We run a group of limb-fitting clinics and keep a pool of loan legs that pass from one active wearer to the next. We need a passive prosthetic foot with a pylon above it that absorbs shock and twist.

1. It carries a wearer of 125 kg on streets, stairs and rough ground, and must pass ISO 10328 for that weight.
2. The heel cushions each step, and the forefoot rolls over and pushes back. No battery or drive.
3. The pylon shortens by at least 8 mm in a hard landing, without metal meeting metal at twice body weight. It must not sink while the wearer stands on both feet.
4. At a walking torque of 25 N m it twists at least 10° either way, then returns.
5. From floor to highest point it is at most 250 mm, for wearers with little room below the socket. Mass is at most 1.3 kg.
6. It fits our size 26 foot shell, whose cavity is 235 mm long and 72 mm wide, in a shoe with a 13 mm heel.
7. It takes the standard socket pyramid: dome radius 25 mm, faces at 14°, 16 mm across the top, ending 33.5 mm from the dome's centre. Foot and pylon must separate, using this pyramid and the standard 34 mm tube fitting.
8. The fitter can tilt the socket 6° in any direction and shift it 10 mm over the foot, both at once, and set toe-out freely. A joint can be parted and rejoined without losing its tilt.
9. It meets rain, mud, grit, sweat and occasional salt water, and is rinsed the same day.
10. Clinics can reset or renew the shock springs with hand tools, keeping the tilt settings.
11. We expect 1,000 a year. This is a premium product: function comes before price.

**Design reasoning**

**What the leg feels**

125 kg is 1,226 N. I take toe-off as 1.2 body weights, 1,471 N, on the ball of the foot. The ball lies 108 mm ahead of the ankle, so the pylon must also carry about 160 N m. That moment shapes more of this design than the weight does. As a working ultimate load I use 4,480 N on the ball; the test house must replace it with the standard's force for this weight class.

**Two leaves and a soft core**

The foot is two carbon-epoxy leaves. The sole leaf is 232 mm long and 70 mm wide, and thins to 3 mm at the ball. The upper leaf is 7.5 mm thick under the ankle and thins toward the toe. I could bolt them together at the front, but that puts holes and heads into 3 mm of laminate under the ball. A cast urethane core bonds them instead, and is also the heel's cushion. It stops just behind the ankle, so the heel leaf is free to bend up.

At toe-off the upper leaf bends most where the ankle adapter bears on it, 105 mm behind the ball: 1,471 N × 105 mm over 448 mm³ (47.8 wide, 7.5 thick) is 345 MPa. I ask the laminator for 1,100 MPa. The ultimate load makes it 1,050 MPa, too close for a provisional force, so the leaf's thickness must be worked out again with the standard's.

An adapter with a square front edge would cut into the leaf as it bends. So its nose lifts away on a 48 mm radius, and a crowned fulcrum, 29 mm wide and of 120 mm radius, stands out of it. The leaf rolls on that crown. A urethane wedge round it fills the gap. Three M6 bolts hold the tail to a nut plate below. Their middle is 30 mm behind the fulcrum, so toe-off pulls 154 N m / 30 mm = 5.1 kN, about 1.7 kN a bolt on average and 2 kN at the rear one. Tightening to 10 N m clamps each with about 9 kN, so the joint stays shut.

**Fitting shock and twist into 250 mm**

A separate twist unit above the shock unit would need its own pair of bearings. These already stand 35 mm apart, and another such span would take my 224 mm to 259 mm. So one pylon does both: a tube slides in a housing, and its head also turns there.

For the spring I first try a steel coil in the 19.5 mm bore that the tube's stem leaves. It needs 105 N/mm and 1,840 N at full stroke. In 4.5 mm wire the corrected stress is about 1,160 MPa, too much for something worked at every step. In 5 mm wire it needs some 21 turns, 107 mm when solid, and I have about 83 mm. Three cast polyurethane rods, 16 mm across and 32 mm long, do fit. Each gives 315 N/mm, so the stack gives 105. Two acetal discs between them keep them off the bore.

The rods are fitted 7.5 mm short: 7.5 × 105 = 788 N of preload. Standing on both feet puts 613 N on each leg, so the pylon stays out. At the full 10 mm the rods bear 17.5 × 105 = 1,840 N. A ring of microcellular polyurethane under the housing's ceiling meets the moving cup at 8 mm and adds an estimated 1,100 N. Together that is 2.4 body weights, with 1 mm still open between collar and clamp.

A cross pin through slots would stop the housing turning, but it would pass straight through the rods. Two bronze keys in the housing wall leave the middle free. A torsion cup slides on them. Inside it, two vanes on the tube's stem and two ribs on the cup trap four urethane pads. The pads are squeezed by 5° at assembly, so all four work at first, at 2.2 N m a degree, and then two, at 1.1. The walking torque gives 5 + (25 − 11)/1.1 = 18°, friction aside. Pads at 2.8 and 1.4 would give 13°, but only about 8° at full toe-off, where the loaded bushes rub. At 20° the ribs' toes meet notches in the tube's head.

**Holding 160 N m on short guides**

The lower guide is a PTFE-lined bush in the collar. The upper one is a second bush on the stem, with guide strips round the cup at the same level. They stand 35 mm apart at rest and 41 mm at 6.5 mm of stroke. Each takes 3.9 kN there, or 4.6 kN if the pylon sticks fully out; on the 25 × 8 mm stem bush that is 23 MPa. The stem sees 3.9 kN × 24 mm over 1,050 mm³ = 90 MPa, ignoring the vanes. I estimate 240 MPa in the journal's round root, and hard anodising weakens the tube in fatigue. The root's life must be worked out before release, and its radius enlarged if that is too short.

The price is friction. At a coefficient of 0.06, two guides hold back about 470 N, a third of the toe-off load. The pylon therefore works stiffly at toe-off, and more freely at heel strike, where the lever is shorter. A longer span would help, but it costs height.

**Three joints for the fitter**

Without a top adapter, a 10 mm shift uses 3.2° at the foot, because the foot and housing domes are 178 mm apart. The housing joint must then undo 3.2° and add 6° of tilt: 9.2°, where a pyramid allows 7°. So I add a short double adapter, with a pyramid below and a receiver above. The lower two joints shift and the top one tilts. The pockets are 25 mm square and straight, so a pyramid lifts out past two screws that stay set. Toe-out is the tube turning in its clamp.

The pyramid's neck settles the adapters' material. I estimate 530 MPa at its corners at toe-off. Grade 2 titanium would yield, and so would 7075. Stainless 420 at 45 HRC yields at about 1,250 MPa, and I accept its weight. Its strength isn't settled: the ultimate load brings those corners to 1,610 MPa, and tight set screws hold the mouths of their holes at 990 MPa, where steel this hard can crack in salt water. Both must be recalculated. The steel rims can be thickened where they fall short, but the standard pyramid and its screws leave the neck no room to grow, so it would need a stronger stainless steel.

**Making a thousand a year**

The leaves are bought, cured and routed to drawing. The foot adapter is forged and then milled, since its dome axis leans 14.5° from its base. Clamp, top adapter, tube, cup, housing, collar and preload disc are round, so they are turned and then milled or broached. The housing is 7075-T6, overaged before cutting to resist salt water, and anodised. The tube is hard anodised against wear. The cup is nickel plated, because anodising would weaken it where the torque reverses. The collar is titanium. The nut plate is laser-cut, the bumper die-cut, and the other elastomers moulded. Bushes, rods, strips, circlip and screws are bought. There are no cables.

**Putting it together and opening it again**

The core is cured between the leaves, then the adapter is bolted on. Pads, cup and circlip go on the stem; keys and bumper go into the housing; tube and cup follow, and the collar closes it at 30 N m, locked by grub screws. The rods go in last, through the tube's lower end, with a threaded disc behind them. The disc catches about 4 mm of thread before it squeezes them, and has 6 mm in hand for when they settle. In the clinic, one pinch screw frees the pylon and a 6 mm hex key turns the disc. Every tilt stays set; toe-out needs a mark first.

**Check against the brief**

- 125 kg and ISO 10328: to be tested, once the strengths left open above are recalculated.
- Heel and forefoot feel: to be tested. I expect about 6 mm at the heel tip and 11 mm at the toe.
- Shock: stroke met, 10 mm. No sinking on two feet: met as set, 613 N against 788 N; once the rods have settled by about 1.7 mm, the disc must be turned. No metal contact at twice body weight: 2,940 N expected against 2,452 N, to be tested with the real bumper.
- Twist: 18° by calculation against 10° while the side load on the guides is small. At full toe-off the two bushes' friction takes 0.06 × 3.9 kN × (17 + 12.5) mm = 7 N m, which leaves 5 + (25 − 7 − 11)/1.1 = 11°. The 20° stop is reached at 27.5 N m. Both are to be tested: pads a tenth stiffer fall just short of 10° at toe-off, and pads a tenth softer reach the stop at the walking torque, so their stiffness must be held well within a tenth. Unloaded, the pylon returns to within about half a degree: 1.2 N m of washer friction against 2.2 N m a degree.
- Height: met, 224 mm from the bare foot's underside, which leaves 26 mm for shell and shoe. Mass: met; I budget 1.0 kg, and the pieces add up to nearer 1.14 kg.
- Shell: met, 232 × 70 mm. A 13 mm heel turns the foot about 4°, which brings the pylon within about a degree of upright.
- Socket pyramid and 34 mm tube: met as drawn, with a 25 mm dome radius, 14° faces, 16 mm across the top and 33.5 mm to the end.
- Alignment: met, 7° of tilt and at least 15 mm of shift. At 7° a set screw goes 3.3 mm further in, which would leave a 12 mm one only about 3 mm of thread. So each leg comes with longer ones for use past 3°, two for each joint: four M8 × 16 for the clamp and the top adapter, and two M8 × 20 for the housing. A joint parted with two neighbouring screws left set should keep its tilt; to be tested at full tilt. The rear foot screw needs a ball-end key.
- Toe-out: free all round. The clamp should hold at least 52 N m; to be tested.
- Spring service: met for the rods. The bumper is glued in, so renewing it means taking off the collar; the tilts stay set. If a trial shows that hand tools can't clear the old glue, it must snap in instead.
- Weather: missed in salt water, because of the housing's rim (below), and in doubt for the steel rims; the rest is to be tested. A wiper, a drain hole and a plugged grease hole help, but 420 stains if salt is left on it. Blackened screws would rust first, so the set screws are zinc-flake coated and the small screws stainless. Their friction differs from that of blackened ones, so a trial must still set their tightening torques.
- Price: not costed.

In daily use the weakest metal is the housing's rim. I kept it low to save height, and at the mouths of the screw holes I estimate 380 MPa against a yield of 435. In salt water the alloy bears only some 300 across its grain for good, so these mouths could crack in time and need inspection. A crack here can drop the wearer, so the rim must be made thicker, at some cost in weight, until the mouths stay well below 300 MPa with the screws tight; how much thicker has to be worked out. The pinch screw must stop at 7 N m, or the blends beside its lugs yield.

The model that follows still has the thin rim. No leg goes to a wearer before the rim is thickened, the upper leaf, the stem's root and the steel adapters are recalculated, the screws' torques are set and the design so changed has passed ISO 10328.

design.py (build123d, millimetres) builds the pieces and their assembly, and ends with product, the parts list, where each made piece names the folder of its shop programs. Its other words: bodies: what moves as one, the first standing still; joins: how the copies of a body hold; joints: a tree, each at 0 in the pose drawn; after: joints that move first; holds_by: the pair that keeps a setting, or hand, or load; lifts_off: kept on by its weight, or free to be pulled out; flexible: thin and springy; stops: copies that meet at the end of a range; springs: their two ends; order: each copy with the way it comes from, and how far; show: about six seconds of the product at work; tube: a soft hose that may be pinched shut; flexes: a piece that bends as the hinge; bends: pressed aside as the other moves; part_of: the larger machine; carries: the load of its use; yearly: how many are made in a year; spec: the ratings, loads, sizes and flows of such a product; tools: tool points with their payload. Part 1 of 2:

FILE: design.py
"""Low-profile carbon foot with a shock and torsion pylon, for a wearer of 125 kg."""
from functools import cache
from math import radians, sqrt, tan

from build123d import *


# Stance of the bare foot, toe toward +x; a 13 mm shoe heel stands its pyramid within a degree of upright
TAIL_Z, TAIL_SLOPE = 30.4, 9  # top of the upper plate under the pylon, and its fall toward the toe
DOME_AT = (1, 0, 28)  # centre of the foot's dome
ADAPTER_LEAN, PYLON_LEAN, TOE_OUT = 5.5, 3.5, 2.5

# Ranges, and where the foot gives; the heel's 2 degrees about the ball are 6 mm at its tip
STROKE, TWIST, TILT = 10, 20, 7
HEEL_FLEX, TOE_FLEX = 2, 4.5
HEEL_ROOT, TOE_ROOT, BALL_AT = -4, 24, 109

# Sole plate: corners of its side view (x, underside, thickness, radius) and of its half outline (x, y, radius)
SOLE_LINE = [(-72, 0, 3.5, 0), (-43, 0, 3.5, 170), (13, 7.6, 5.8, 230), (109, -1.5, 3, 208), (168, 7.6, 3, 0)]
SOLE_PLAN = [(-68, 25.5, 26), (-28, 28.8, 160), (42, 24.2, 200), (103, 37.8, 115), (148, 27.5, 40), (164, 10, 20)]

# Upper plate: corners (x, z or y, radius), measured along its flat tail from the pylon; it thins toward the toe
UPPER_T = 7.5
UPPER_TOP = [(-53, 0, 0), (100, 0, 260), (142, 11.4, 0)]
UPPER_UNDERSIDE = [(-53, -UPPER_T, 0), (13, -UPPER_T, 250), (95, -3.5, 250), (142, 8.4, 0)]
UPPER_PLAN = [(-47.5, 23, 22), (85, 25.3, 350), (123, 21, 30), (137, 7, 15)]

# Urethane core and heel pad
SKIN_T = 2
LIP_T, LIP_END = 1.2, -15  # the core runs on under the upper plate's tail
COVE_OUT, COVE_WIDE, COVE_DIP, COVE_FROM, COVE_SECTIONS = 2.5, 5, 0.3, 0.09, 49  # its concave sides
OVAL_AT, OVAL_L, OVAL_W, OVAL_H = -42, 27, 16, 0.6

# Standard four-sided pyramid and receiver of modular prostheses, measured from the dome's centre
DOME_R, SEAT_R = 25, 16.5
PYRAMID_W, PYRAMID_D, PYRAMID_SLOPE, PYRAMID_FOOT, PYRAMID_TOP = 16, 20, 14, 22, 33.5
PYRAMID_LAND, PYRAMID_ROOT, PYRAMID_EDGE = 1, 3, 0.7  # the neck is 12.4 square: 170 MPa at toe-off, 530 at its corners
POCKET_W, POCKET_R, POCKET_FLOOR, POCKET_BLEND, THROAT_D = 25, 7, 33, 1.5, 24  # a pyramid lifts out past two screws that stay set
SET_SCREW_D, SET_SCREW_PITCH, SET_SCREW_POINT, SET_SCREW_AT = 8, 1.25, 6.8, 29
SET_SCREW_SHORT, SET_SCREW_LONG = 12, 16

# Foot adapter, its bolts, nut plate and wedge
ADAPTER_W, ADAPTER_TAIL, ADAPTER_TOP, DOME_BLEND = 44, 21, 15.3, 3
NOSE_FROM, NOSE_R = -8, 48
# Under toe load the plate rolls on a crowned fulcrum, which stands out of the nose inside the wedge
FULCRUM_W, FULCRUM_FROM, FULCRUM_TO, FULCRUM_R = 29, 4, 13.5, 120
FULCRUM_END, FULCRUM_ROOT, FULCRUM_EDGE = 1, 3.2, 0.6
CAVE, CAVE_FRONT, CAVE_CORNER, CAVE_BLEND = [(33, 13), (24, 16.5)], 2.3, 5.5, 2  # the hollow behind it, in two steps (diameter, height)
BOLTS = [(-34, 0), (-22.5, -10), (-22.5, 10)]  # 10 N m clamps each with 9 kN; the rear one is pulled with 2 kN at toe-off, 5.6 kN at most
BOLT_D, BOLT_PITCH, BOLT_L, BOLT_HEAD_D, BOLT_HEAD_H = 6, 1, 16, 10, 4
BOLT_HOLE, BOLT_BORE, BOLT_SEAT = 6.6, 10.5, 2.5  # the holes under the heads
NUT_T, NUT_LOBE, NUT_WAIST = 6, 13, 6
WEDGE_R, WEDGE_CORNER, WEDGE_FROM = 17.5, 9, 2  # its foot reaches this far ahead and to each side
WEDGE_FLARE = [(0, 0), (4, 0.3), (8, 2)]  # its hollow side (height, flare)

# Tube clamp for the standard 34 mm prosthetic tube, measured from its lower rim
TUBE_D = 34
TUBE_SEAT = 16.5  # the shoulder on which the tube stands
CLAMP_H, CLAMP_D, CLAMP_RIM_D, CLAMP_BULGE_D = 48.5, 37, 34.5, 39
CLAMP_CONE, CLAMP_BULGE, CLAMP_WAIST, CLAMP_BLEND = 8, 12.5, 15, 3
BAND_D, BAND_H = 38.5, 9.5
LUG_AT, LUG_W, LUG_BLEND = -21.5, 16, 3
PINCH_D, PINCH_PITCH, PINCH_L = 5, 0.8, 16
PINCH_HOLE, PINCH_BORE, PINCH_SEAT = 5.5, 9, LUG_W / 2  # the screw's head lies on the far lug
MOUTH_D, MOUTH_LOW_D, MOUTH_H = 36.5, 35.8, 4  # lead-in, which takes the wiper's lip at full stroke
SLIT_W, SLIT_SAW, SLIT_AT, SLIT_FROM = 1.5, 40, -35, 30  # the saw, and its centre at the slit's end

# Absorber outside, measured from the seam between collar and housing
TUBE_SHOWN = 11
SEAM_D, BODY_D, BARREL_FROM, BARREL_TO = 47, 48, 20, 34
HOUSING_H, HOUSING_TOP_D, HOUSING_SEAT_R, HOUSING_EDGE = 61, 40, 18, 1.2
COLLAR_H, COLLAR_ROUND, COLLAR_R = 21.5, 9, 12
FLATS_AF, FLATS_TOP, FLATS_BLEND, FLATS_TURN = 44.5, -11.3, 1.5, 10
M3, M3_PITCH, M3_HOLE = 3, 0.5, 3.4
KEY_SCREWS, KEY_SCREW_L = (23, 33), 6
GRUB_AT, GRUB_SPREAD, GRUB_L, GRUB_SINK = 9.6, 31, 2.5, 2.3
GREASE_AT, PLUG_D, PLUG_PITCH, PLUG_L, PLUG_HEAD_H, PLUG_SUNK = 31, 2, 0.4, 3, 1.24, 0.1  # the plug seats on its head, 0.4 short of the bore
DRAIN_D, DRAIN_AT, DRAIN_TURN = 1.8, 44.6, -52  # it empties the receiver
SIDES = (270, 90)
HOUSING_SINK = 14.3  # foot of the countersinks round the set screws, from the pyramid
WIPER_NECK, WIPER_LIP = 36.8, 2.8

# Housing and collar inside; the collar is tightened to 30 N m
WELL_D, WELL_FLOOR = 21, 34.8  # the receiver is bored, then squared: 8.8 mm of thread for each screw, under a bridge of 28 mm2
THREAD_D, THREAD_L, FINE_PITCH, RELIEF_W, RELIEF_DEEP, RELIEF_R = 44, 6, 1, 1.5, 0.8, 0.6
PILOT_D, SPIGOT_BORE, SPIGOT_L, SPIGOT_PLAY = 42.4, 39.5, 12.5, 0.05
BORE_D, BORE_FROM, BORE_LEAD, CEILING, CEILING_BLEND = 41, 14.5, 1.5, 40, 0.8
CHANNEL_D, CHANNEL_DEEP, CHANNEL_TO = 8, 0.3, 38.5  # the grease hole opens into this flute, which the guide strip bridges
WIPER_D, WIPER_FROM, WIPER_W, LAND_D = 39, -20, 2, 34.6
LIP_BORE, LIP_D = 33.2, 35  # the wiper's lip, before the tube stretches it

# The guides are all faced with PTFE, and greased. They stand 35 mm apart at rest and 41 mm in walking,
# where toe-off (160 N m) presses each with 3.9 kN, 21 MPa at most, and friction takes a third of the load
BUSH_D, BUSH_FROM, BUSH_L, BUSH_LEAD = 37, -17, 8, 0.6
JOURNAL_D, HEAD_BUSH_D, HEAD_BUSH_FROM = 25, 28, 17.5
LINER_T, LINER_W, LINER_GAP, LINER_GROOVE_W = 1.5, 5.6, 7, 5.8
RUN_PLAY, JOURNAL_PLAY, LINER_PLAY = 0.1, 0.08, 0.06  # the coats of tube and cup take up 0.03 of each

# End stops
RING_BORE, RING_CORD, RING_GAP = 35, 2, 1.6  # the preload squeezes this ring of 90 Shore A by 20%; it stands clear of the tube
WASHER_BORE, WASHER_D, WASHER_T = 34.8, 39, 0.8  # the tube's head turns on this PTFE washer with 1.2 N m
# The bumper, of microcellular polyurethane (650 kg/m3), is a second, progressive spring: the cup meets it at 8 mm, and at full stroke
# it is squeezed by 44% and adds 1100 N. A landing of 3700 N goes 0.4 mm further; collar and clamp would meet at 1 mm
BUMPER_D, BUMPER_BORE, BUMPER_T, BUMPER_SQUEEZE = 40, 26, 4.5, 2

# Three spring rods of cast polyurethane, 97 Shore A, stand one on another: 105 N/mm. Two discs between them keep them off the bore.
# They start at 790 N and give 4 mm to the wearer on one leg and 6.5 mm in walking. At full stroke they are squeezed by 18% and bear
# 1840 N, which is 2940 N or 2.4 body weights with the bumper. They swell to 17.7 mm there, and to 18.4 with the disc fully in
RODS, ROD_D, ROD_L, ROD_BORE, ROD_BORE_FROM = 3, 16, 32, 19.5, -31
ROD_SEAT_D, ROD_SEAT = 16.5, 0.6  # a recess centres each end
ROD_SQUEEZE, ROD_BELLY = 2.5, 0.5  # each rod is drawn as fitted, this much shorter than its free length
PRELOAD_MORE = 6  # the disc wins back this much as the rods settle, and then meets a shoulder
GUIDE_H, GUIDE_PLAY = 4, 0.3
DISC_D, DISC_H, DISC_HEX, TUBE_BORE = 28, 6, 6, 25

# The tube's head is a closed stem with a vane in front and one behind, in a cup with a rib on each side. Four pads of cast polyurethane,
# about 93 Shore A and accepted by stiffness, stand on the head between them, preloaded by 7%: 2.2 N m a degree for 5 degrees, then 1.1.
# The gait's 25 N m twists them by 18 degrees and squeezes them by 32%; at toe-off the bushes' friction leaves 11 degrees.
# The stop comes at 27.5 N m or more, where a pad fills 93% of its room.
# Toe-off bends stem and vanes with 55 MPa, and 240 MPa at most in the journal's round root
HEAD_D, HEAD_T, STEM_D, STEM_BLEND = 39, 4, 25.4, 1
VANE_ANGLE, VANE_CORNER, VANE_ROOT, VANE_GAP, RIB_ANGLE, RIB_CORNER = 9, 3.5, 1.4, 0.3, 14, 2.8  # angles are to each side of the middle
CUP_D, CUP_BORE, ROOF_BORE, CHAMBER_D, CHAMBER_TOP = 40.6, 26, 27, 36.6, 16.5  # the cup's roof lies on the vanes
RIB_ROOT, RIB_TAPER, TOE_BLEND = 1.5, 6, 1  # the ribs run into the roof without a step, and they and their toes have round roots
TOE_H, TOE_BORE, TOE_D, NOTCH_H = 2.5, 32, 37.4, 3  # the ribs' toes meet the ends of two notches in the head only when the pads are overloaded
PAD_L, PAD_ROOM, PAD_SQUEEZE = 14.5, 0.3, 5  # room to bulge on each side; preload in degrees
PAD_LEAD, PAD_LEAD_H = 0.7, 3.5  # a pad's top and foot clear rib, skirt and roots by this much, so the ribs come in on ramps of 30 degrees
CLIP_D, CLIP_T, CLIP_GAP, CLIP_GROOVE_D, CLIP_PLAY, CLIP_ROOM, CLIP_LAND = 28.2, 0.65, 2, 24.2, 0.1, 31, 2

# The cup, and the pads with it, slide on two bronze keys, which lie 1.4 mm deep in square keyways of the housing
KEY_W, KEY_T, KEY_FROM, KEY_BACK, KEY_PLAY, KEY_GAP = 6, 4, 13.5, 21.7, 0.04, 0.3
CHIP_D, CHIP_AT, CHIP_W = 20, 12.3, 2  # the keyways run out into this relief
KEYWAY_FROM, KEYWAY_ROOT = 3, 0.5  # the cup's keyways: the centre of their round ends, and the radius at their floors

# Top adapter, measured from its dome's centre
FLANGE_D, FLANGE_TOP, FLANGE_EDGE, NECK_D, NECK_FROM, NECK_TO, NECK_BLEND = 39, -11.5, 1, 32.5, -9.5, 2.2, 2.5
CROWN_D, CROWN_FROM, CROWN_TO, CROWN_TOP, CROWN_TOP_D, CROWN_EDGE = 40.5, 5, 9, 17.3, 34.5, 1.5
FACET_AT, FACET_SLOPE = 16.9, 5
HOLLOW, HOLLOW_BLEND = [(THROAT_D / 2, 2), (14, -2), (14, -14), (10, -17)], 2  # its wall, as (radius, z)
FRONT_SCREW_OUT, CROWN_SINK = 2.5, 12

EDGE, ROOT, BREAK = 0.5, 0.4, 0.3  # lead-in chamfers, the radius in turned corners, and broken edges
SINK_H = 1.5  # a countersink's cone runs out this far above its foot
FAR = 60  # beyond any piece's side


def dome_rise(r):
    """Height of the dome over its centre, at radius r."""
    return sqrt(DOME_R**2 - r**2)


BUSH_TOP = BUSH_FROM + BUSH_L
HEAD_FROM = BUSH_TOP + RING_GAP + WASHER_T
CHAMBER_FROM = HEAD_FROM + HEAD_T
CUP_FROM = CHAMBER_FROM + STEM_BLEND
CUP_TOP = CEILING - BUMPER_T + BUMPER_SQUEEZE - STROKE
CLIP_FROM = HEAD_BUSH_FROM + BUSH_L + CLIP_PLAY
HEAD_TOP = CLIP_FROM + CLIP_T + CLIP_PLAY + CLIP_LAND
KEY_TIP = KEY_BACK - KEY_T
LINER_BORE = BORE_D - LINER_PLAY - 2 * LINER_T
LINER_FROM = HEAD_BUSH_FROM + (BUSH_L - LINER_W) / 2
LINER_GROOVE_FROM = LINER_FROM - (LINER_GROOVE_W - LINER_W) / 2
TUBE_END = -(COLLAR_H + TUBE_SHOWN + CLAMP_H - TUBE_SEAT)
HOUSING_DOME = HOUSING_H + dome_rise(HOUSING_SEAT_R)
WEB_TOP = HOUSING_DOME - WELL_FLOOR
ROD_TOP = CEILING + ROD_SEAT
ROD_FITTED = ROD_L - ROD_SQUEEZE
ROD_FEET = [ROD_TOP - ROD_FITTED - k * (ROD_FITTED + GUIDE_H - 2 * ROD_SEAT) for k in range(RODS)]
DISC_TOP = ROD_FEET[-1] + ROD_SEAT
DISC_STOP = DISC_TOP + PRELOAD_MORE
CHANNEL_AT = BORE_D / 2 + CHANNEL_DEEP - CHANNEL_D / 2
PINCH_AT = CLAMP_H - BAND_H / 2
CLAMP_DOME = -dome_rise(SEAT_R)
CROWN_DOME = CROWN_TOP + dome_rise(SEAT_R)

TAIL = Location((0, 0, TAIL_Z), (0, TAIL_SLOPE, 0))
ADAPTER = Location(DOME_AT, (0, -ADAPTER_LEAN, 0))
CLAMP = Location(DOME_AT, (0, -PYLON_LEAN, 0)) * Pos(0, 0, -CLAMP_DOME)
SEAM = CLAMP * Pos(0, 0, TUBE_SEAT - TUBE_END) * Rot(0, 0, -TOE_OUT)
TOP = SEAM * Pos(0, 0, HOUSING_DOME)
UNDERSIDE = ADAPTER.inverse() * TAIL
CLAMP_RECEIVER = Pos(0, 0, CLAMP_DOME)
HOUSING_RECEIVER = Pos(0, 0, HOUSING_DOME) * Rot(180, 0, 0)
CROWN_RECEIVER = Pos(0, 0, CROWN_DOME) * Rot(180, 0, 0)
ON_BASE = (Align.CENTER, Align.CENTER, Align.MIN)
UNDER_BASE = (Align.CENTER, Align.CENTER, Align.MAX)


def radial(angle, z, r):
    """A place on the pylon's side, its z pointing outward; the angle runs from the toe."""
    return Rot(0, 0, angle) * Pos(r, 0, z) * Rot(0, 90, 0)


def way(place):
    return Plane(place).z_dir


def pyramid_half(z):
    return PYRAMID_W / 2 - (PYRAMID_TOP - PYRAMID_LAND - z) * tan(radians(PYRAMID_SLOPE))


def screw_seats(receiver):
    """Where a receiver's four screws meet a centred pyramid, z pointing out along each screw."""
    return [receiver * radial(90 * k, SET_SCREW_AT, pyramid_half(SET_SCREW_AT)) * Rot(0, PYRAMID_SLOPE, 0) for k in range(4)]


def screwed_home(seat, face):
    """How far out a set screw stands when the rim of its point bears on a tilted face."""
    along, normal = way(seat), way(face)
    rim = SET_SCREW_POINT / 2 * along.cross(normal).length
    return ((face.position - seat.position).dot(normal) + rim) / along.dot(normal)


KEY_PLACES = [radial(side, z, BODY_D / 2) for side in SIDES for z in KEY_SCREWS]
GRUB_SEATS = [radial(side + a, GRUB_AT, PILOT_D / 2) for side in SIDES for a in (-GRUB_SPREAD, GRUB_SPREAD)]  # they lock the collar
GRUB_PLACES = [seat * Pos(0, 0, GRUB_L) for seat in GRUB_SEATS]
PLUG_PLACE = radial(0, GREASE_AT, BODY_D / 2 - PLUG_SUNK)
DRAIN_PLACE = radial(DRAIN_TURN, DRAIN_AT, BODY_D / 2)
PINCH_PLACE = Pos(LUG_AT, PINCH_SEAT, PINCH_AT) * Rot(-90, 0, 0)


def at_corner(sketch, *points):
    return [sketch.vertices().sort_by_distance(p)[0] for p in points]


def turned(section):
    """A section drawn as (radius, z), turned about z."""
    return revolve(Plane.XZ * section, Axis.Z)


def ring(bore, d, length):
    with BuildPart() as part:
        Cylinder(d / 2, length, align=ON_BASE)
        Hole(bore / 2)
    return part.part


def across(side, mode=Mode.ADD):
    """A side view, drawn out across the whole foot."""
    return extrude(Plane.XZ.offset(FAR) * side, 2 * FAR, dir=(0, 1, 0), mode=mode)


def upright(outline, mode=Mode.ADD):
    """An outline, drawn out through the whole foot."""
    return extrude(Plane.XY.offset(-FAR) * outline, 2 * FAR, dir=(0, 0, 1), mode=mode)


def countersunk(seats, d, foot):
    """A countersink at the mouth of each hole, from that far along it."""
    with BuildPart() as cones:
        with Locations(*[seat * Pos(0, 0, foot) for seat in seats]):
            Cone(d / 2, d / 2 + SINK_H, SINK_H, align=ON_BASE)
    return cones.part


# ---------------------------------------------------------------- the foot

def rounded(corners):
    """Straights and arcs through corners (x, y, radius)."""
    with BuildLine() as line:
        FilletPolyline(*[c[:2] for c in corners], radius=[c[2] for c in corners[1:-1]])
    return line.wire()


def plan(corners):
    """A plate's outline, the same on both sides."""
    with BuildSketch() as outline:
        Polygon(*[(x, -y) for x, y, _ in corners], *[(x, y) for x, y, _ in reversed(corners)], align=None)
        for x, y, radius in corners:
            fillet(at_corner(outline, (x, y), (x, -y)), radius)
    return outline.sketch


def sole_line(plates=0, over=0):
    """The sole's underside, its top (plates=1), or a line that far over them."""
    return rounded([(x, z + plates * t + over, radius) for x, z, t, radius in SOLE_LINE])


def roof_line(over=0):
    """The upper plate's underside, as it stands over the sole."""
    return rounded(UPPER_UNDERSIDE).moved(Pos(0, TAIL_Z + over) * Rot(0, 0, -TAIL_SLOPE))


def height(line, x):
    return line.intersect(Axis((x, 0, 0), (0, 1, 0))).vertices()[0].Y


def between(lower, upper):
    with BuildSketch() as side:
        with BuildLine():
            add([lower, upper])
            Line(lower @ 0, upper @ 0)
            Line(lower @ 1, upper @ 1)
        make_face()
    return side.sketch


def curved_plate(side, outline):
    with BuildPart() as part:
        across(side)
        upright(outline, Mode.INTERSECT)
    return part.part


@cache
def make_sole_plate():
    with BuildPart() as part:
        across(between(sole_line(), sole_line(1)))
        upright(plan(SOLE_PLAN), Mode.INTERSECT)
    return part.part


@cache
def make_upper_plate():
    with BuildPart() as part:
        across(between(rounded(UPPER_UNDERSIDE), rounded(UPPER_TOP)))
        upright(plan(UPPER_PLAN), Mode.INTERSECT)
        with Locations(*BOLTS):
            Hole(BOLT_HOLE / 2)
    return part.part


@cache
def cove():
    """The hollow that runs round the core under the upper plate's edge, as tall as the gap between the plates."""
    floor, roof, rim = sole_line(1, SKIN_T), roof_line(), plan(UPPER_PLAN).wire()
    tail = rim.param_at_point((UPPER_PLAN[0][0], 0))
    sections = []
    for k in range(COVE_SECTIONS):
        t = (tail + COVE_FROM + (1 - 2 * COVE_FROM) * k / (COVE_SECTIONS - 1)) % 1
        along = rim % t
        out = Vector(along.Y, -along.X)
        centre = rim @ t + out * COVE_OUT
        low = height(floor, centre.X) - COVE_DIP
        tall = 0.6 * (height(roof, centre.X) - low)
        sections.append(Wire([Edge.make_ellipse(COVE_WIDE, tall, Plane(centre + Vector(0, 0, low + tall), out, along))]))
    return Solid.make_loft(sections)


def core_web(over=0):
    """The urethane between the plates, with concave sides and a round hollow toward the heel."""
    floor, roof = sole_line(1, SKIN_T), roof_line()
    low, high = height(floor, HEEL_ROOT) + COVE_DIP, height(roof, HEEL_ROOT) - LIP_T
    with BuildSketch() as side:
        add(between(sole_line(1, SKIN_T / 2), roof_line(over)))
        with BuildLine():
            Polyline((HEEL_ROOT, high), (LIP_END, height(roof, LIP_END) - LIP_T), (LIP_END, FAR), (-2 * FAR, FAR),
                     (-2 * FAR, -FAR), (HEEL_ROOT, -FAR), (HEEL_ROOT, low))
            TangentArc((HEEL_ROOT, low), (HEEL_ROOT, high), tangent=(1, 0))
        make_face(mode=Mode.SUBTRACT)
    with BuildSketch() as outline:
        add(plan(UPPER_PLAN))
        offset(amount=COVE_OUT)
    with BuildPart() as web:
        add(curved_plate(side.sketch, outline.sketch))
        add(cove(), mode=Mode.SUBTRACT)
    return web.part


@cache
def make_core():
    with BuildPart() as part:
        across(between(sole_line(1), sole_line(1, SKIN_T)))
        split(bisect_by=Plane.YZ.offset(HEEL_ROOT))
        add(core_web())
        upright(plan(SOLE_PLAN), Mode.INTERSECT)
    return part.part


@cache
def make_heel_pad():
    with BuildSketch() as oval:
        with Locations((OVAL_AT, 0)):
            Ellipse(OVAL_L / 2, OVAL_W / 2)
    with BuildPart() as part:
        add(curved_plate(between(sole_line(1), sole_line(1, SKIN_T)), plan(SOLE_PLAN)))
        split(bisect_by=Plane.YZ.offset(HEEL_ROOT), keep=Keep.BOTTOM)
        add(curved_plate(between(sole_line(1, SKIN_T / 2), sole_line(1, SKIN_T + OVAL_H)), oval.sketch))
    return part.part


def pyramid_flank():
    """Side view of what is milled off the round stub for one face: a land, the face and its round root."""
    root, side = (pyramid_half(PYRAMID_FOOT), PYRAMID_FOOT), PYRAMID_W / 2
    with BuildSketch() as cut:
        Polygon(root, (PYRAMID_D, PYRAMID_FOOT), (PYRAMID_D, PYRAMID_TOP + 1), (side, PYRAMID_TOP + 1), (side, PYRAMID_TOP - PYRAMID_LAND),
                align=None)
        fillet(at_corner(cut, root), PYRAMID_ROOT)
    return cut.sketch


def pyramid_flanks():
    with BuildPart() as cuts:
        with PolarLocations(0, 4):
            add(across(pyramid_flank(), Mode.PRIVATE))
    return cuts.part


def stub_corners(up=1):
    """The round stub from which a pyramid is milled, as (radius, z), from the dome to the axis."""
    r = PYRAMID_D / 2
    return [(x, up * z) for x, z in ((r, dome_rise(r)), (r, PYRAMID_TOP - PYRAMID_EDGE), (r - PYRAMID_EDGE, PYRAMID_TOP), (0, PYRAMID_TOP))]


def under_adapter(start=NOSE_FROM, radius=NOSE_R):
    """Side view of what lies under the foot adapter: the plate, and the gap that opens under its nose."""
    end = start + radius
    with BuildSketch() as side:
        with BuildLine():
            Polyline((end, radius), (end, -FAR), (-FAR, -FAR), (-FAR, 0), (start, 0))
            TangentArc((start, 0), (end, radius), tangent=(1, 0))
        make_face()
    return side.sketch


def fulcrum_side():
    """Side view of the crowned fulcrum, with the piece of the nose into which it runs."""
    with BuildSketch() as side:
        with Locations((NOSE_FROM / 2, 0)):
            Rectangle(ADAPTER_W / 2, WEDGE_FLARE[-1][0], align=(Align.MIN, Align.MIN))
        add(under_adapter(), mode=Mode.SUBTRACT)
        with Locations((NOSE_FROM / 2, 0)):
            Rectangle(FULCRUM_TO - NOSE_FROM / 2, WEDGE_FLARE[-1][0], align=(Align.MIN, Align.MIN))
        add(under_adapter(FULCRUM_FROM, FULCRUM_R), mode=Mode.SUBTRACT)
        end, root = side.vertices().filter_by_position(Axis.X, FULCRUM_TO - BREAK, FULCRUM_TO + BREAK).sort_by(Axis.Y)[:2]
        fillet(end, FULCRUM_END)
        fillet(at_corner(side, root.center()), FULCRUM_ROOT)
    return side.sketch


def fulcrum():
    with BuildSketch() as front:
        Rectangle(FULCRUM_W, FAR, align=(Align.CENTER, Align.MIN))
        chamfer(front.vertices(), FULCRUM_EDGE)
    with BuildPart() as part:
        across(fulcrum_side())
        extrude(Plane.YZ * front.sketch, FAR, both=True, mode=Mode.INTERSECT)
    return part.part


def adapter_plan():
    with BuildSketch() as outline:
        with Locations((-ADAPTER_TAIL / 2, 0)):
            SlotCenterToCenter(ADAPTER_TAIL, ADAPTER_W)
    return outline.sketch


def dome_section():
    foot, stub = (dome_rise(ADAPTER_TOP), ADAPTER_TOP), stub_corners()
    rim = ADAPTER_W / 2 - EDGE
    with BuildSketch() as section:
        with BuildLine():
            Polyline(*stub, (0, ADAPTER_TOP - 1), (rim, ADAPTER_TOP - 1), (rim, ADAPTER_TOP), foot)
            RadiusArc(foot, stub[0], -DOME_R)
        make_face()
        fillet(at_corner(section, foot), DOME_BLEND)
        fillet(at_corner(section, stub[0]), PYRAMID_EDGE)
    return section.sketch


def cave_plan(d):
    with BuildSketch() as outline:
        Circle(d / 2)
        split(bisect_by=Plane.YZ.offset(CAVE_FRONT), keep=Keep.BOTTOM)
        fillet(outline.vertices().group_by(Axis.X)[-1], CAVE_CORNER)
    return outline.sketch


def cave(d, top):
    with BuildPart() as hollow:
        extrude(cave_plan(d), top, dir=(0, 0, 1))
        fillet(hollow.edges().group_by(Axis.Z)[-1], CAVE_BLEND)
    return hollow.part


@cache
def make_foot_adapter():
    with BuildPart() as part:
        extrude(Plane.XY.offset(ADAPTER_TOP) * adapter_plan(), -DOME_R)
        chamfer(part.edges().group_by(Axis.Z)[-1], BREAK)
        add(across(under_adapter(), Mode.PRIVATE).moved(UNDERSIDE), mode=Mode.SUBTRACT)
        add(fulcrum().moved(UNDERSIDE))
        upright(adapter_plan(), Mode.INTERSECT)
        turned(dome_section())
        add(pyramid_flanks(), mode=Mode.SUBTRACT)
        for step in CAVE:
            add(cave(*step), mode=Mode.SUBTRACT)
        with Locations(*[UNDERSIDE * Pos(x, y, BOLT_SEAT) for x, y in BOLTS]):
            Cylinder(BOLT_BORE / 2, DOME_R, align=ON_BASE, mode=Mode.SUBTRACT)
            Hole(BOLT_HOLE / 2)
    return part.part


def wedge_notch():
    with BuildPart() as notch:
        Box(2 * FULCRUM_TO, FULCRUM_W, FAR)
        add(fulcrum())
    return notch.part


@cache
def make_nose_wedge():
    """It fills the gap under the nose, round the fulcrum, which locates it"""
    with BuildPart() as part:
        for z, flare in WEDGE_FLARE:
            with BuildSketch(Plane.XY.offset(z)):
                RectangleRounded(2 * (WEDGE_R + flare), 2 * (WEDGE_R + flare), WEDGE_CORNER + flare)
        loft()
        across(under_adapter(), Mode.INTERSECT)
        add(wedge_notch(), mode=Mode.SUBTRACT)
        split(bisect_by=Plane.YZ.offset(WEDGE_FROM))
    return part.part


def nut_plan():
    with BuildSketch() as outline:
        with Locations(*BOLTS):
            Circle(NUT_LOBE / 2)
        Polygon(*BOLTS, align=None)
        offset(amount=NUT_WAIST)
        offset(amount=-NUT_WAIST)
    return outline.sketch


@cache
def make_nut_plate():
    with BuildPart() as part:
        extrude(nut_plan(), NUT_T, dir=(0, 0, 1))
        with Locations(*BOLTS):
            Hole(BOLT_D / 2)
    return part.part


# ---------------------------------------------------------------- tube clamp and top adapter

def pocket_plan():
    with BuildSketch() as outline:
        RectangleRounded(POCKET_W, POCKET_W, POCKET_R)
    return outline.sketch


def square_pocket(floor=POCKET_FLOOR):
    """The room in which a pyramid tilts."""
    with BuildPart() as pocket:
        extrude(pocket_plan(), floor)
        fillet(pocket.edges().group_by(Axis.Z)[-1], POCKET_BLEND)
    return pocket.part


def screw_room(receiver):
    """The four slanted holes of a receiver."""
    with BuildPart() as room:
        with Locations(*screw_seats(receiver)):
            Cylinder(SET_SCREW_D / 2, DOME_R, align=ON_BASE)
    return room.part


def clamp_section():
    bore, low = THROAT_D / 2, CLAMP_H - BAND_H
    seat = (bore, CLAMP_DOME + dome_rise(bore))
    with BuildSketch() as section:
        with BuildLine():
            Polyline((SEAT_R, 0), (CLAMP_RIM_D / 2, 0), (CLAMP_BULGE_D / 2, CLAMP_CONE), (CLAMP_BULGE_D / 2, CLAMP_BULGE),
                     (CLAMP_D / 2, CLAMP_WAIST), (CLAMP_D / 2, low), (BAND_D / 2, low), (BAND_D / 2, CLAMP_H - BREAK),
                     (BAND_D / 2 - BREAK, CLAMP_H), (MOUTH_D / 2, CLAMP_H), (MOUTH_LOW_D / 2, CLAMP_H - WIPER_LIP),
                     (TUBE_D / 2, CLAMP_H - MOUTH_H), (TUBE_D / 2, TUBE_SEAT), (bore, TUBE_SEAT), seat)
            RadiusArc(seat, (SEAT_R, 0), DOME_R)
        make_face()
        fillet(at_corner(section, (CLAMP_D / 2, low), (TUBE_D / 2, TUBE_SEAT)), ROOT)
        fillet(at_corner(section, (CLAMP_BULGE_D / 2, CLAMP_BULGE), (CLAMP_D / 2, CLAMP_WAIST)), CLAMP_BLEND)
    return section.sketch


def band_plan(blend=LUG_BLEND):
    corner = -sqrt(BAND_D**2 - LUG_W**2) / 2
    with BuildSketch() as outline:
        Circle(BAND_D / 2)
        with Locations((LUG_AT, 0)):
            Rectangle(BAND_H, LUG_W)
        fillet(at_corner(outline, (corner, LUG_W / 2), (corner, -LUG_W / 2)), blend)
    return outline.sketch


@cache
def make_tube_clamp():
    with BuildPart() as part:
        extrude(Plane.XY.offset(CLAMP_H) * band_plan(), -BAND_H)
        chamfer(part.edges().group_by(Axis.Z)[-1], BREAK)
        with BuildSketch(Plane.XZ):
            with Locations((0, PINCH_AT)):
                SlotCenterToCenter(-2 * LUG_AT, BAND_H)
        extrude(amount=BAND_D, both=True, mode=Mode.INTERSECT)
        Hole(MOUTH_D / 2)
        turned(clamp_section())
        extrude(pocket_plan(), CLAMP_H, mode=Mode.SUBTRACT)
        add(screw_room(CLAMP_RECEIVER), mode=Mode.SUBTRACT)
        with BuildSketch(Plane.XZ.offset(-SLIT_W / 2)):
            with Locations((SLIT_AT, SLIT_FROM + CLAMP_H / 2)):
                SlotCenterToCenter(CLAMP_H, SLIT_SAW, rotation=90)
        extrude(amount=SLIT_W, mode=Mode.SUBTRACT)
        with Locations(PINCH_PLACE):
            Cylinder(PINCH_BORE / 2, TUBE_D, align=ON_BASE, mode=Mode.SUBTRACT)
            Cylinder(PINCH_HOLE / 2, PINCH_SEAT, align=UNDER_BASE, mode=Mode.SUBTRACT)
            Cylinder(PINCH_D / 2, TUBE_D, align=UNDER_BASE, mode=Mode.SUBTRACT)
    return part.part


def top_section():
    bore, stub = THROAT_D / 2, stub_corners(-1)
    edge, seat = (FLANGE_D / 2, -dome_rise(FLANGE_D / 2)), (bore, CROWN_DOME - dome_rise(bore))
    with BuildSketch() as section:
        with BuildLine():
            Polyline(seat, *HOLLOW, (0, HOLLOW[-1][1]), *reversed(stub))
            RadiusArc(stub[0], edge, -DOME_R)
            Polyline(edge, (FLANGE_D / 2, FLANGE_TOP), (NECK_D / 2, NECK_FROM), (NECK_D / 2, NECK_TO), (CROWN_D / 2, CROWN_FROM),
                     (CROWN_D / 2, CROWN_TO), (CROWN_TOP_D / 2, CROWN_TOP), (SEAT_R, CROWN_TOP))
            RadiusArc((SEAT_R, CROWN_TOP), seat, DOME_R)
        make_face()
        fillet(at_corner(section, (NECK_D / 2, NECK_FROM), (NECK_D / 2, NECK_TO)), NECK_BLEND)
        fillet(at_corner(section, (FLANGE_D / 2, FLANGE_TOP), (CROWN_D / 2, CROWN_FROM)), CROWN_EDGE)
        fillet(at_corner(section, edge), FLANGE_EDGE)
        fillet(at_corner(section, stub[0]), PYRAMID_EDGE)
        fillet(at_corner(section, *HOLLOW[1:]), HOLLOW_BLEND)
    return section.sketch


@cache
def make_top_adapter():
    with BuildPart() as part:
        turned(top_section())
        add(pyramid_flanks(), rotation=(180, 0, 0), mode=Mode.SUBTRACT)
        add(square_pocket().moved(CROWN_RECEIVER), mode=Mode.SUBTRACT)
        add(screw_room(CROWN_RECEIVER), mode=Mode.SUBTRACT)
        add(countersunk(screw_seats(CROWN_RECEIVER), SET_SCREW_D, CROWN_SINK), mode=Mode.SUBTRACT)
        with Locations(*[radial(45 + 90 * k, CROWN_TOP, FACET_AT) * Rot(0, -FACET_SLOPE, 0) for k in range(4)]):
            Box(2 * CROWN_TOP, CROWN_D, NECK_D, align=ON_BASE, mode=Mode.SUBTRACT)
    return part.part


# ---------------------------------------------------------------- the absorber

def housing_section():
    r, thread, well, pilot, bore = BODY_D / 2, THREAD_D / 2, WELL_D / 2, PILOT_D / 2, BORE_D / 2
    relief, relief_end = thread + ROOT / 2, THREAD_L + RELIEF_W
    seat, rim = (well, HOUSING_DOME - dome_rise(well)), (HOUSING_TOP_D / 2, HOUSING_H)
    with BuildSketch() as section:
        with BuildLine():
            Polyline(seat, (well, WEB_TOP), (0, WEB_TOP), (0, ROD_TOP), (ROD_SEAT_D / 2, ROD_TOP), (ROD_SEAT_D / 2, CEILING),
                     (bore, CEILING), (bore, BORE_FROM), (pilot, BORE_FROM - BORE_LEAD), (pilot, relief_end), (relief, relief_end),
                     (relief, THREAD_L), (thread, THREAD_L), (thread, 0), (SEAM_D / 2, 0))
            TangentArc((r, BARREL_FROM), (SEAM_D / 2, 0), tangent=(0, -1))
            Line((r, BARREL_FROM), (r, BARREL_TO))
            TangentArc((r, BARREL_TO), rim, tangent=(0, 1))
            Line(rim, (HOUSING_SEAT_R, HOUSING_H))
            RadiusArc((HOUSING_SEAT_R, HOUSING_H), seat, DOME_R)
        make_face()
        fillet(at_corner(section, rim), HOUSING_EDGE)
        fillet(at_corner(section, (bore, CEILING)), CEILING_BLEND)
        fillet(at_corner(section, (ROD_SEAT_D / 2, ROD_TOP)), ROOT)
    return section.sketch


@cache
def make_housing():
    with BuildPart() as part:
        turned(housing_section())
        add(square_pocket(WELL_FLOOR).moved(HOUSING_RECEIVER), mode=Mode.SUBTRACT)
        add(screw_room(HOUSING_RECEIVER), mode=Mode.SUBTRACT)
        add(countersunk(screw_seats(HOUSING_RECEIVER), SET_SCREW_D, HOUSING_SINK), mode=Mode.SUBTRACT)
        with Locations(DRAIN_PLACE):
            Cylinder(DRAIN_D / 2, BODY_D / 4, align=UNDER_BASE, mode=Mode.SUBTRACT)
        with Locations(*[Rot(0, 0, side) * Pos(CHIP_AT, 0, CEILING) for side in SIDES]):
            Cylinder(CHIP_D / 2, CHIP_W, align=UNDER_BASE, mode=Mode.SUBTRACT)
        Box(KEY_W, 2 * KEY_BACK, CEILING - CHIP_W / 2, align=ON_BASE, mode=Mode.SUBTRACT)
        with Locations(*KEY_PLACES):
            Cylinder(M3_HOLE / 2, BODY_D / 4, mode=Mode.SUBTRACT)
        with Locations(*GRUB_PLACES):
            Cylinder(M3 / 2, BODY_D / 4, mode=Mode.SUBTRACT)
        add(countersunk(GRUB_SEATS, M3, GRUB_SINK), mode=Mode.SUBTRACT)
        with Locations((CHANNEL_AT, 0, 0)):
            Cylinder(CHANNEL_D / 2, CHANNEL_TO, align=ON_BASE, mode=Mode.SUBTRACT)
        with Locations(PLUG_PLACE):
            Cylinder(PLUG_D / 2, BODY_D / 4, mode=Mode.SUBTRACT)
        add(countersunk([PLUG_PLACE], PLUG_D, -PLUG_HEAD_H), mode=Mode.SUBTRACT)
    return part.part


def collar_section():
    r, pilot, root, bore = SEAM_D / 2, (PILOT_D - SPIGOT_PLAY) / 2, THREAD_D / 2 - RELIEF_DEEP, SPIGOT_BORE / 2
    side, low = (r, COLLAR_ROUND - COLLAR_H), (r - COLLAR_R + sqrt(COLLAR_R**2 - COLLAR_ROUND**2), -COLLAR_H)
    with BuildSketch() as section:
        with BuildLine():
            Polyline(side, (r, 0), (root, 0), (root, RELIEF_W), (THREAD_D / 2, RELIEF_W), (THREAD_D / 2, THREAD_L),
                     (pilot, THREAD_L + RELIEF_DEEP), (pilot, SPIGOT_L), (bore, SPIGOT_L), (bore, BUSH_TOP),
                     (BUSH_D / 2 + BREAK, BUSH_TOP), (BUSH_D / 2, BUSH_TOP - BUSH_LEAD), (BUSH_D / 2, BUSH_FROM), (LAND_D / 2, BUSH_FROM),
                     (LAND_D / 2, WIPER_FROM + WIPER_W), (WIPER_D / 2, WIPER_FROM + WIPER_W), (WIPER_D / 2, WIPER_FROM),
                     (WIPER_NECK / 2, WIPER_FROM), (WIPER_NECK / 2, -COLLAR_H), low)
            RadiusArc(low, side, -COLLAR_R)
        make_face()
        chamfer(at_corner(section, (pilot, SPIGOT_L), (bore, SPIGOT_L)), BREAK)
        fillet(at_corner(section, (root, 0), (root, RELIEF_W)), RELIEF_R)
        fillet(at_corner(section, (bore, BUSH_TOP)), ROOT)
    return section.sketch


@cache
def make_collar():
    with BuildSketch() as flat:
        with Locations((FLATS_AF / 2, FLATS_TOP)):
            RectangleRounded(COLLAR_H, COLLAR_H, FLATS_BLEND, align=(Align.MIN, Align.MAX))
    with BuildPart() as part:
        turned(collar_section())
        with PolarLocations(0, 4, 45):
            add(across(flat.sketch, Mode.PRIVATE), mode=Mode.SUBTRACT)
    return part.part


def tube_section():
    r, head, vane, journal = (TUBE_D - RUN_PLAY) / 2, HEAD_D / 2, CHAMBER_D / 2 - VANE_GAP, (JOURNAL_D - JOURNAL_PLAY) / 2
    thread, relief, rod, bore = DISC_D / 2, (DISC_D + ROOT) / 2, ROD_BORE / 2, TUBE_BORE / 2
    with BuildSketch() as section:
        Polygon((thread, TUBE_END), (r, TUBE_END), (r, HEAD_FROM), (head, HEAD_FROM), (head, CHAMBER_FROM), (vane, CHAMBER_FROM),
                (vane, CHAMBER_TOP), (journal, CHAMBER_TOP), (journal, HEAD_TOP), (rod, HEAD_TOP), (rod, ROD_BORE_FROM),
                (bore, ROD_BORE_FROM - 2 * (bore - rod)), (bore, DISC_STOP), (relief, DISC_STOP), (relief, DISC_STOP - RELIEF_W),
                (thread, DISC_STOP - RELIEF_W), align=None)
        chamfer(at_corner(section, (r, TUBE_END), (rod, HEAD_TOP)), EDGE)
        chamfer(at_corner(section, (vane, CHAMBER_TOP)), RIB_ROOT - VANE_GAP)
        chamfer(at_corner(section, (journal, HEAD_TOP)), BREAK)
        fillet(at_corner(section, (r, HEAD_FROM)), ROOT)
        fillet(at_corner(section, (vane, CHAMBER_FROM)), VANE_ROOT)
        fillet(at_corner(section, (journal, CHAMBER_TOP)), STEM_BLEND)
    return section.sketch


def sector(half, inner, outer, turn=90):
    """Part of a ring, half degrees to each side of the direction turn."""
    with BuildSketch() as outline:
        with BuildLine():
            arcs = [CenterArc((0, 0), r, turn - half, 2 * half) for r in (inner, outer)]
            for end in (0, 1):
                Line(arcs[0] @ end, arcs[1] @ end)
        make_face()
    return outline.sketch


def bay_plan(half=90 - VANE_ANGLE):
    """The room beside the stem, about +y."""
    with BuildSketch() as outline:
        add(sector(half, STEM_D / 2, BODY_D / 2))
        fillet(outline.vertices().sort_by_distance((0, 0, 0))[:2], VANE_CORNER)
    return outline.sketch


def notch_plan():
    return bay_plan(RIB_ANGLE + TWIST)


def bay(outline, floor):
    with BuildPart() as room:
        extrude(Plane.XY.offset(floor) * outline, FAR, dir=(0, 0, 1))
        fillet(room.edges().group_by(Axis.Z)[0].sort_by(SortBy.LENGTH)[:-1], STEM_BLEND)
    return room.part


@cache
def make_pylon_tube():
    with BuildPart() as part:
        turned(tube_section())
        with Locations((0, 0, CLIP_FROM)):
            add(ring(CLIP_GROOVE_D, CLIP_D, CLIP_T + CLIP_PLAY), mode=Mode.SUBTRACT)
        with PolarLocations(0, 2):
            add(bay(bay_plan(), CHAMBER_FROM), mode=Mode.SUBTRACT)
            add(bay(notch_plan(), CHAMBER_FROM - NOTCH_H), mode=Mode.SUBTRACT)
    return part.part


def cup_section():
    r, skirt, groove, seat, bore = CUP_D / 2, HEAD_D / 2, LINER_BORE / 2, HEAD_BUSH_D / 2, CUP_BORE / 2
    low, bush_top, roof = CHAMBER_FROM - TOE_H, HEAD_BUSH_FROM + BUSH_L, ROOF_BORE / 2
    groove_from, groove_to = LINER_GROOVE_FROM, LINER_GROOVE_FROM + LINER_GROOVE_W
    with BuildSketch() as section:
        Polygon((TOE_BORE / 2, low), (TOE_D / 2, low), (TOE_D / 2, CUP_FROM), (skirt, CUP_FROM), (skirt, KEY_FROM), (r, BORE_FROM),
                (r, groove_from), (groove, groove_from), (groove, groove_to), (r, groove_to), (r, CUP_TOP),
                (CLIP_ROOM / 2, CUP_TOP), (CLIP_ROOM / 2, bush_top), (seat + BREAK, bush_top), (seat, bush_top - BUSH_LEAD),
                (seat, HEAD_BUSH_FROM), (roof, HEAD_BUSH_FROM), (roof, CHAMBER_TOP), (bore, CHAMBER_TOP - RIB_TAPER), (bore, CUP_FROM),
                (TOE_BORE / 2, CUP_FROM), align=None)
        chamfer(at_corner(section, (r, CUP_TOP)), BREAK)
        chamfer(at_corner(section, (bore, CUP_FROM)), 2 * EDGE)
        fillet(at_corner(section, (TOE_BORE / 2, CUP_FROM), (TOE_D / 2, CUP_FROM), (CLIP_ROOM / 2, bush_top)), ROOT)
    return section.sketch


def chamber_plan():
    """The room between the cup's two ribs, about +x."""
    with BuildSketch() as outline:
        add(sector(90 - RIB_ANGLE, ROD_BORE / 4, CHAMBER_D / 2, 0))
        fillet(outline.vertices().sort_by_distance((0, 0, 0))[-2:], RIB_CORNER)
    return outline.sketch


def toe_gap_plan(out=BODY_D / 2):
    return sector(90 - RIB_ANGLE, ROD_BORE / 4, out, 0)


def chamber(outline, roof, root):
    with BuildPart() as room:
        extrude(Plane.XY.offset(roof) * outline, FAR, dir=(0, 0, -1))
        fillet(room.edges().group_by(Axis.Z)[-1].sort_by(lambda edge: (edge @ 0.5).length)[1:], root)
    return room.part


def keyway():
    """It stands on its floor, and is open toward -x, the cup's top."""
    with BuildPart() as slot:
        with BuildSketch():
            with Locations((-FAR / 2, 0)):
                SlotCenterToCenter(FAR, KEY_W + RUN_PLAY)
        extrude(amount=KEY_T)
        fillet(slot.edges().group_by(Axis.Z)[0], KEYWAY_ROOT)
    return slot.part

@cache
def make_torsion_cup():
    with BuildPart() as part:
        turned(cup_section())
        with PolarLocations(0, 2):
            add(chamber(chamber_plan(), CHAMBER_TOP, RIB_ROOT), mode=Mode.SUBTRACT)
            add(chamber(toe_gap_plan(), CUP_FROM, TOE_BLEND), mode=Mode.SUBTRACT)
        chamfer(part.edges().group_by(Axis.Z)[0].filter_by(GeomType.LINE), EDGE)
        with Locations(*[radial(side, KEYWAY_FROM, KEY_TIP - KEY_GAP) for side in SIDES]):
            add(keyway(), mode=Mode.SUBTRACT)
    return part.part


def key_plan():
    with BuildSketch() as outline:
        Rectangle(CEILING - KEY_FROM, KEY_W - KEY_PLAY)
        chamfer(outline.vertices(), 2 * EDGE)
    return outline.sketch


KEY_MIDDLE = (KEY_FROM + CEILING) / 2
KEY_HOLES = [(KEY_MIDDLE - z, 0) for z in KEY_SCREWS]


@cache
def make_torque_key():
    """It lies on the face that looks toward the pylon's axis, its lower end toward +x."""
    with BuildPart() as part:
        extrude(key_plan(), KEY_T)
        with Locations(*KEY_HOLES):
            Hole(M3 / 2)
    return part.part


def pad_plan(squeeze=0):
    with BuildSketch() as outline:
        add(bay_plan())
        add(chamber_plan(), rotation=squeeze, mode=Mode.INTERSECT)
        Circle(CHAMBER_D / 2 - PAD_ROOM, mode=Mode.INTERSECT)
        Circle(STEM_D / 2 + PAD_ROOM, mode=Mode.SUBTRACT)
    return outline.sketch


@cache
def make_torsion_pad():
    """Drawn free: the rib squeezes it. Turned over, it serves on the vane's other side."""
    middle, end, straight = pad_plan(PAD_SQUEEZE), offset(pad_plan(), -PAD_LEAD), PAD_L / 2 - PAD_LEAD_H
    with BuildPart() as part:
        loft([Pos(0, 0, straight) * middle, Pos(0, 0, PAD_L / 2) * end], ruled=True)
        mirror(about=Plane.XY)
        extrude(middle, straight, both=True)
    return part.part


def bumper_plan():
    with BuildSketch() as outline:
        Circle(BUMPER_D / 2)
        with PolarLocations(KEY_TIP - KEY_GAP, 2, 90):
            Rectangle(KEY_T, LINER_GAP, align=(Align.MIN, Align.CENTER), mode=Mode.SUBTRACT)
    return outline.sketch


@cache
def make_bumper():
    with BuildPart() as part:
        extrude(bumper_plan(), BUMPER_T)
        Hole(BUMPER_BORE / 2)
    return part.part


def disc_section():
    r, seat = DISC_D / 2, ROD_SEAT_D / 2
    with BuildSketch() as section:
        Polygon((0, 0), (r, 0), (r, DISC_H), (seat, DISC_H), (seat, DISC_H - ROD_SEAT), (0, DISC_H - ROD_SEAT), align=None)
        chamfer(at_corner(section, (r, 0), (r, DISC_H)), 0.7 * FINE_PITCH)
    return section.sketch


@cache
def make_preload_disc():
    with BuildPart() as part:
        turned(disc_section())
        with BuildSketch():
            RegularPolygon(DISC_HEX / 2, 6, major_radius=False)
        extrude(amount=DISC_H, mode=Mode.SUBTRACT)
    return part.part


def guide_section():
    r, seat, top = (ROD_BORE - GUIDE_PLAY) / 2, ROD_SEAT_D / 2, GUIDE_H - ROD_SEAT
    with BuildSketch() as section:
        Polygon((0, ROD_SEAT), (seat, ROD_SEAT), (seat, 0), (r, 0), (r, GUIDE_H), (seat, GUIDE_H), (seat, top), (0, top), align=None)
        chamfer(at_corner(section, (r, 0), (r, GUIDE_H)), EDGE)
    return section.sketch


@cache
def make_guide_disc():
    with BuildPart() as part:
        turned(guide_section())
    return part.part


@cache
def make_wiper():
    """Its foot snaps into the collar's groove, and its lip presses on the tube."""
    face = -COLLAR_H - WIPER_FROM
    lip, tip = (LIP_BORE / 2, face - WIPER_LIP), (LIP_D / 2, face - WIPER_LIP)
    with BuildSketch() as section:
        Polygon(tip, (WIPER_NECK / 2, face), (WIPER_NECK / 2, 0), (WIPER_D / 2, 0), (WIPER_D / 2, WIPER_W), (LAND_D / 2, WIPER_W),
                (LAND_D / 2, face), lip, align=None)
    with BuildPart() as part:
        turned(section.sketch)
    return part.part


# ---------------------------------------------------------------- bought parts

def hex_socket(size, top, depth):
    with BuildPart() as socket:
        with BuildSketch(Plane.XY.offset(top)):
            RegularPolygon(size / 2, 6, major_radius=False)
        extrude(amount=-depth)
    return socket.part


def set_screw(d, length, key, point):
    with BuildPart() as part:
        Cylinder(d / 2, length, align=UNDER_BASE)
        chamfer(part.edges().filter_by(GeomType.CIRCLE), (d - point) / 2)
        add(hex_socket(key, 0, 0.4 * length), mode=Mode.SUBTRACT)
    return part.part


def cap_screw(d, length, head_d, head_h, key):
    with BuildPart() as part:
        Cylinder(head_d / 2, head_h, align=ON_BASE)
        Cylinder(d / 2, length, align=UNDER_BASE)
        rims = part.edges().filter_by(GeomType.CIRCLE).sort_by(Axis.Z)
        chamfer([rims[0], rims[-1]], EDGE)
        add(hex_socket(key, head_h, 0.55 * head_h), mode=Mode.SUBTRACT)
    return part.part


def make_set_screw():
    return set_screw(SET_SCREW_D, SET_SCREW_SHORT, 4, SET_SCREW_POINT)


def make_long_set_screw():
    return set_screw(SET_SCREW_D, SET_SCREW_LONG, 4, SET_SCREW_POINT)


def make_bright_set_screw():
    return set_screw(SET_SCREW_D, SET_SCREW_SHORT, 4, SET_SCREW_POINT)


def make_grub_screw():
    return set_screw(M3, GRUB_L, 1.5, 2.3)


def make_adapter_bolt():
    return cap_screw(BOLT_D, BOLT_L, BOLT_HEAD_D, BOLT_HEAD_H, 4)


def make_pinch_screw():
    return cap_screw(PINCH_D, PINCH_L, 8.5, 5, 4)


def make_key_screw():
    """ISO 7380 button head, M3."""
    crown, rim = (1.2, 1.65), (2.85, 0.25)
    with BuildSketch() as section:
        with BuildLine():
            Polyline(crown, (0, crown[1]), (0, -KEY_SCREW_L), (M3 / 2, -KEY_SCREW_L), (M3 / 2, 0), (rim[0], 0), rim)
            RadiusArc(rim, crown, -3.2)
        make_face()
        chamfer(at_corner(section, (M3 / 2, -KEY_SCREW_L)), 0.35)
    with BuildPart() as part:
        turned(section.sketch)
        add(hex_socket(2, crown[1], 1.1), mode=Mode.SUBTRACT)
    return part.part


def make_grease_plug():
    """ISO 10642 countersunk head, M2."""
    r = PLUG_D / 2
    with BuildSketch() as section:
        Polygon((0, 0), (0, -PLUG_L), (r, -PLUG_L), (r, -PLUG_HEAD_H), (r + PLUG_HEAD_H, 0), align=None)
        chamfer(at_corner(section, (r, -PLUG_L)), 0.2)
    with BuildPart() as part:
        turned(section.sketch)
        add(hex_socket(1.3, 0, 0.75), mode=Mode.SUBTRACT)
    return part.part


def make_rebound_ring():
    with BuildPart() as part:
        Torus((RING_BORE + RING_CORD) / 2, RING_CORD / 2)
    return part.part


def make_thrust_washer():
    return ring(WASHER_BORE, WASHER_D, WASHER_T)


def wrapped_bush(bore, d):
    with BuildPart() as part:
        add(ring(bore, d, BUSH_L))
        chamfer(part.edges().filter_by(GeomType.CIRCLE), BREAK)
    return part.part


def make_guide_bush():
    return wrapped_bush(TUBE_D, BUSH_D)


def make_head_bush():
    return wrapped_bush(JOURNAL_D, HEAD_BUSH_D)


def make_guide_liner():
    """A length of guide strip, as it lies in the cup's groove from one key to the other."""
    with BuildPart() as part:
        add(ring(LINER_BORE, LINER_BORE + 2 * LINER_T, LINER_W))
        split(bisect_by=Plane.YZ.offset(LINER_GAP / 2))
    return part.part


def make_retaining_ring():
    with BuildPart() as part:
        add(ring(CLIP_GROOVE_D, CLIP_D, CLIP_T))
        Box(CLIP_D, CLIP_GAP, FAR, align=(Align.MIN, Align.CENTER, Align.CENTER), mode=Mode.SUBTRACT)
    return part.part


def make_spring_rod():
    foot, top = (ROD_D / 2, 0), (ROD_D / 2, ROD_FITTED)
    with BuildSketch() as section:
        with BuildLine():
            Polyline(top, (0, ROD_FITTED), (0, 0), foot)
            SagittaArc(foot, top, -ROD_BELLY)
        make_face()
    with BuildPart() as part:
        turned(section.sketch)
    return part.part


FOOT_SCREWS = [seat * Pos(0, 0, screwed_home(seat, face) + SET_SCREW_SHORT)
               for seat, face in zip(screw_seats(CLAMP * CLAMP_RECEIVER), screw_seats(ADAPTER))]
HOUSING_SCREWS = [seat * Pos(0, 0, SET_SCREW_LONG) for seat in screw_seats(SEAM * HOUSING_RECEIVER)]
CROWN_SCREWS = [seat * Pos(0, 0, SET_SCREW_SHORT + (0 if k else FRONT_SCREW_OUT))
                for k, seat in enumerate(screw_seats(TOP * CROWN_RECEIVER))]
HALVES = [SEAM * Rot(0, 0, turn) for turn in (0, 180)]
PAD_PLACES = [half * Pos(0, 0, CHAMBER_FROM + PAD_L / 2) * Rot(flip, 0, 0) for half in HALVES for flip in (0, 180)]

if __name__ == "__main__":
    short_screw, long_screw, bright_screw = make_set_screw(), make_long_set_screw(), make_bright_set_screw()
    bolt, key_screw, grub_screw = make_adapter_bolt(), make_key_screw(), make_grub_screw()
    liner, rod = make_guide_liner(), make_spring_rod()
    assembly = Compound(children=[
        Location() * make_sole_plate(),  # Sole plate-1
        Location() * make_core(),  # Core-1
        Location() * make_heel_pad(),  # Heel pad-1
        TAIL * make_upper_plate(),  # Upper plate-1
        TAIL * make_nose_wedge(),  # Nose wedge-1
        ADAPTER * make_foot_adapter(),  # Foot adapter-1
        TAIL * Pos(0, 0, -UPPER_T - NUT_T) * make_nut_plate(),  # Nut plate-1
        *[TAIL * Pos(x, y, BOLT_SEAT) * bolt for x, y in BOLTS],  # Adapter bolt
        CLAMP * make_tube_clamp(),  # Tube clamp-1
        *[place * short_screw for place in FOOT_SCREWS],  # Set screw
        CLAMP * PINCH_PLACE * make_pinch_screw(),  # Pinch screw-1
        SEAM * make_pylon_tube(),  # Pylon tube-1
        *[place * make_torsion_pad() for place in PAD_PLACES],  # Torsion pad
        SEAM * make_torsion_cup(),  # Torsion cup-1
        SEAM * Pos(0, 0, HEAD_BUSH_FROM) * make_head_bush(),  # Head bush-1
        SEAM * Pos(0, 0, CLIP_FROM) * make_retaining_ring(),  # Retaining ring-1
        *[half * Pos(0, 0, LINER_FROM) * liner for half in HALVES],  # Guide liner
        *[SEAM * Pos(0, 0, z) * rod for z in ROD_FEET],  # Spring rod
        *[SEAM * Pos(0, 0, z + ROD_SEAT - GUIDE_H) * make_guide_disc() for z in ROD_FEET[:-1]],  # Guide disc
        SEAM * Pos(0, 0, DISC_TOP - DISC_H) * make_preload_disc(),  # Preload disc-1
        SEAM * Pos(0, 0, BUSH_TOP + RING_GAP) * make_thrust_washer(),  # Thrust washer-1
        SEAM * Pos(0, 0, BUSH_TOP + RING_GAP / 2) * make_rebound_ring(),  # Rebound ring-1
        SEAM * Rot(0, 0, FLATS_TURN) * make_collar(),  # Collar-1
        SEAM * Pos(0, 0, BUSH_FROM) * make_guide_bush(),  # Guide bush-1
        SEAM * Pos(0, 0, WIPER_FROM) * make_wiper(),  # Wiper-1
        SEAM * make_housing(),  # Housing-1
        *[SEAM * radial(side, KEY_MIDDLE, KEY_TIP) * make_torque_key() for side in SIDES],  # Torque key
        SEAM * Pos(0, 0, CEILING - BUMPER_T) * make_bumper(),  # Bumper-1
        *[SEAM * place * key_screw for place in KEY_PLACES],  # Key screw
        *[SEAM * place * grub_screw for place in GRUB_PLACES],  # Grub screw
        SEAM * PLUG_PLACE * make_grease_plug(),  # Grease plug-1
        *[place * long_screw for place in HOUSING_SCREWS],  # Long set screw
        TOP * make_top_adapter(),  # Top adapter-1
        *[place * bright_screw for place in CROWN_SCREWS],  # Bright set screw
    ])


def xyz(vector):
    return [round(v, 5) for v in vector]


def on(place, x=0, y=0, z=0):
    return xyz((place * Pos(x, y, z)).position)


def copies(name, count):
    return [f"{name}-{k + 1}" for k in range(count)]


def made(folder, material, finish, **more):
    return {"folder": folder, "material": material, "finish": finish, **more}
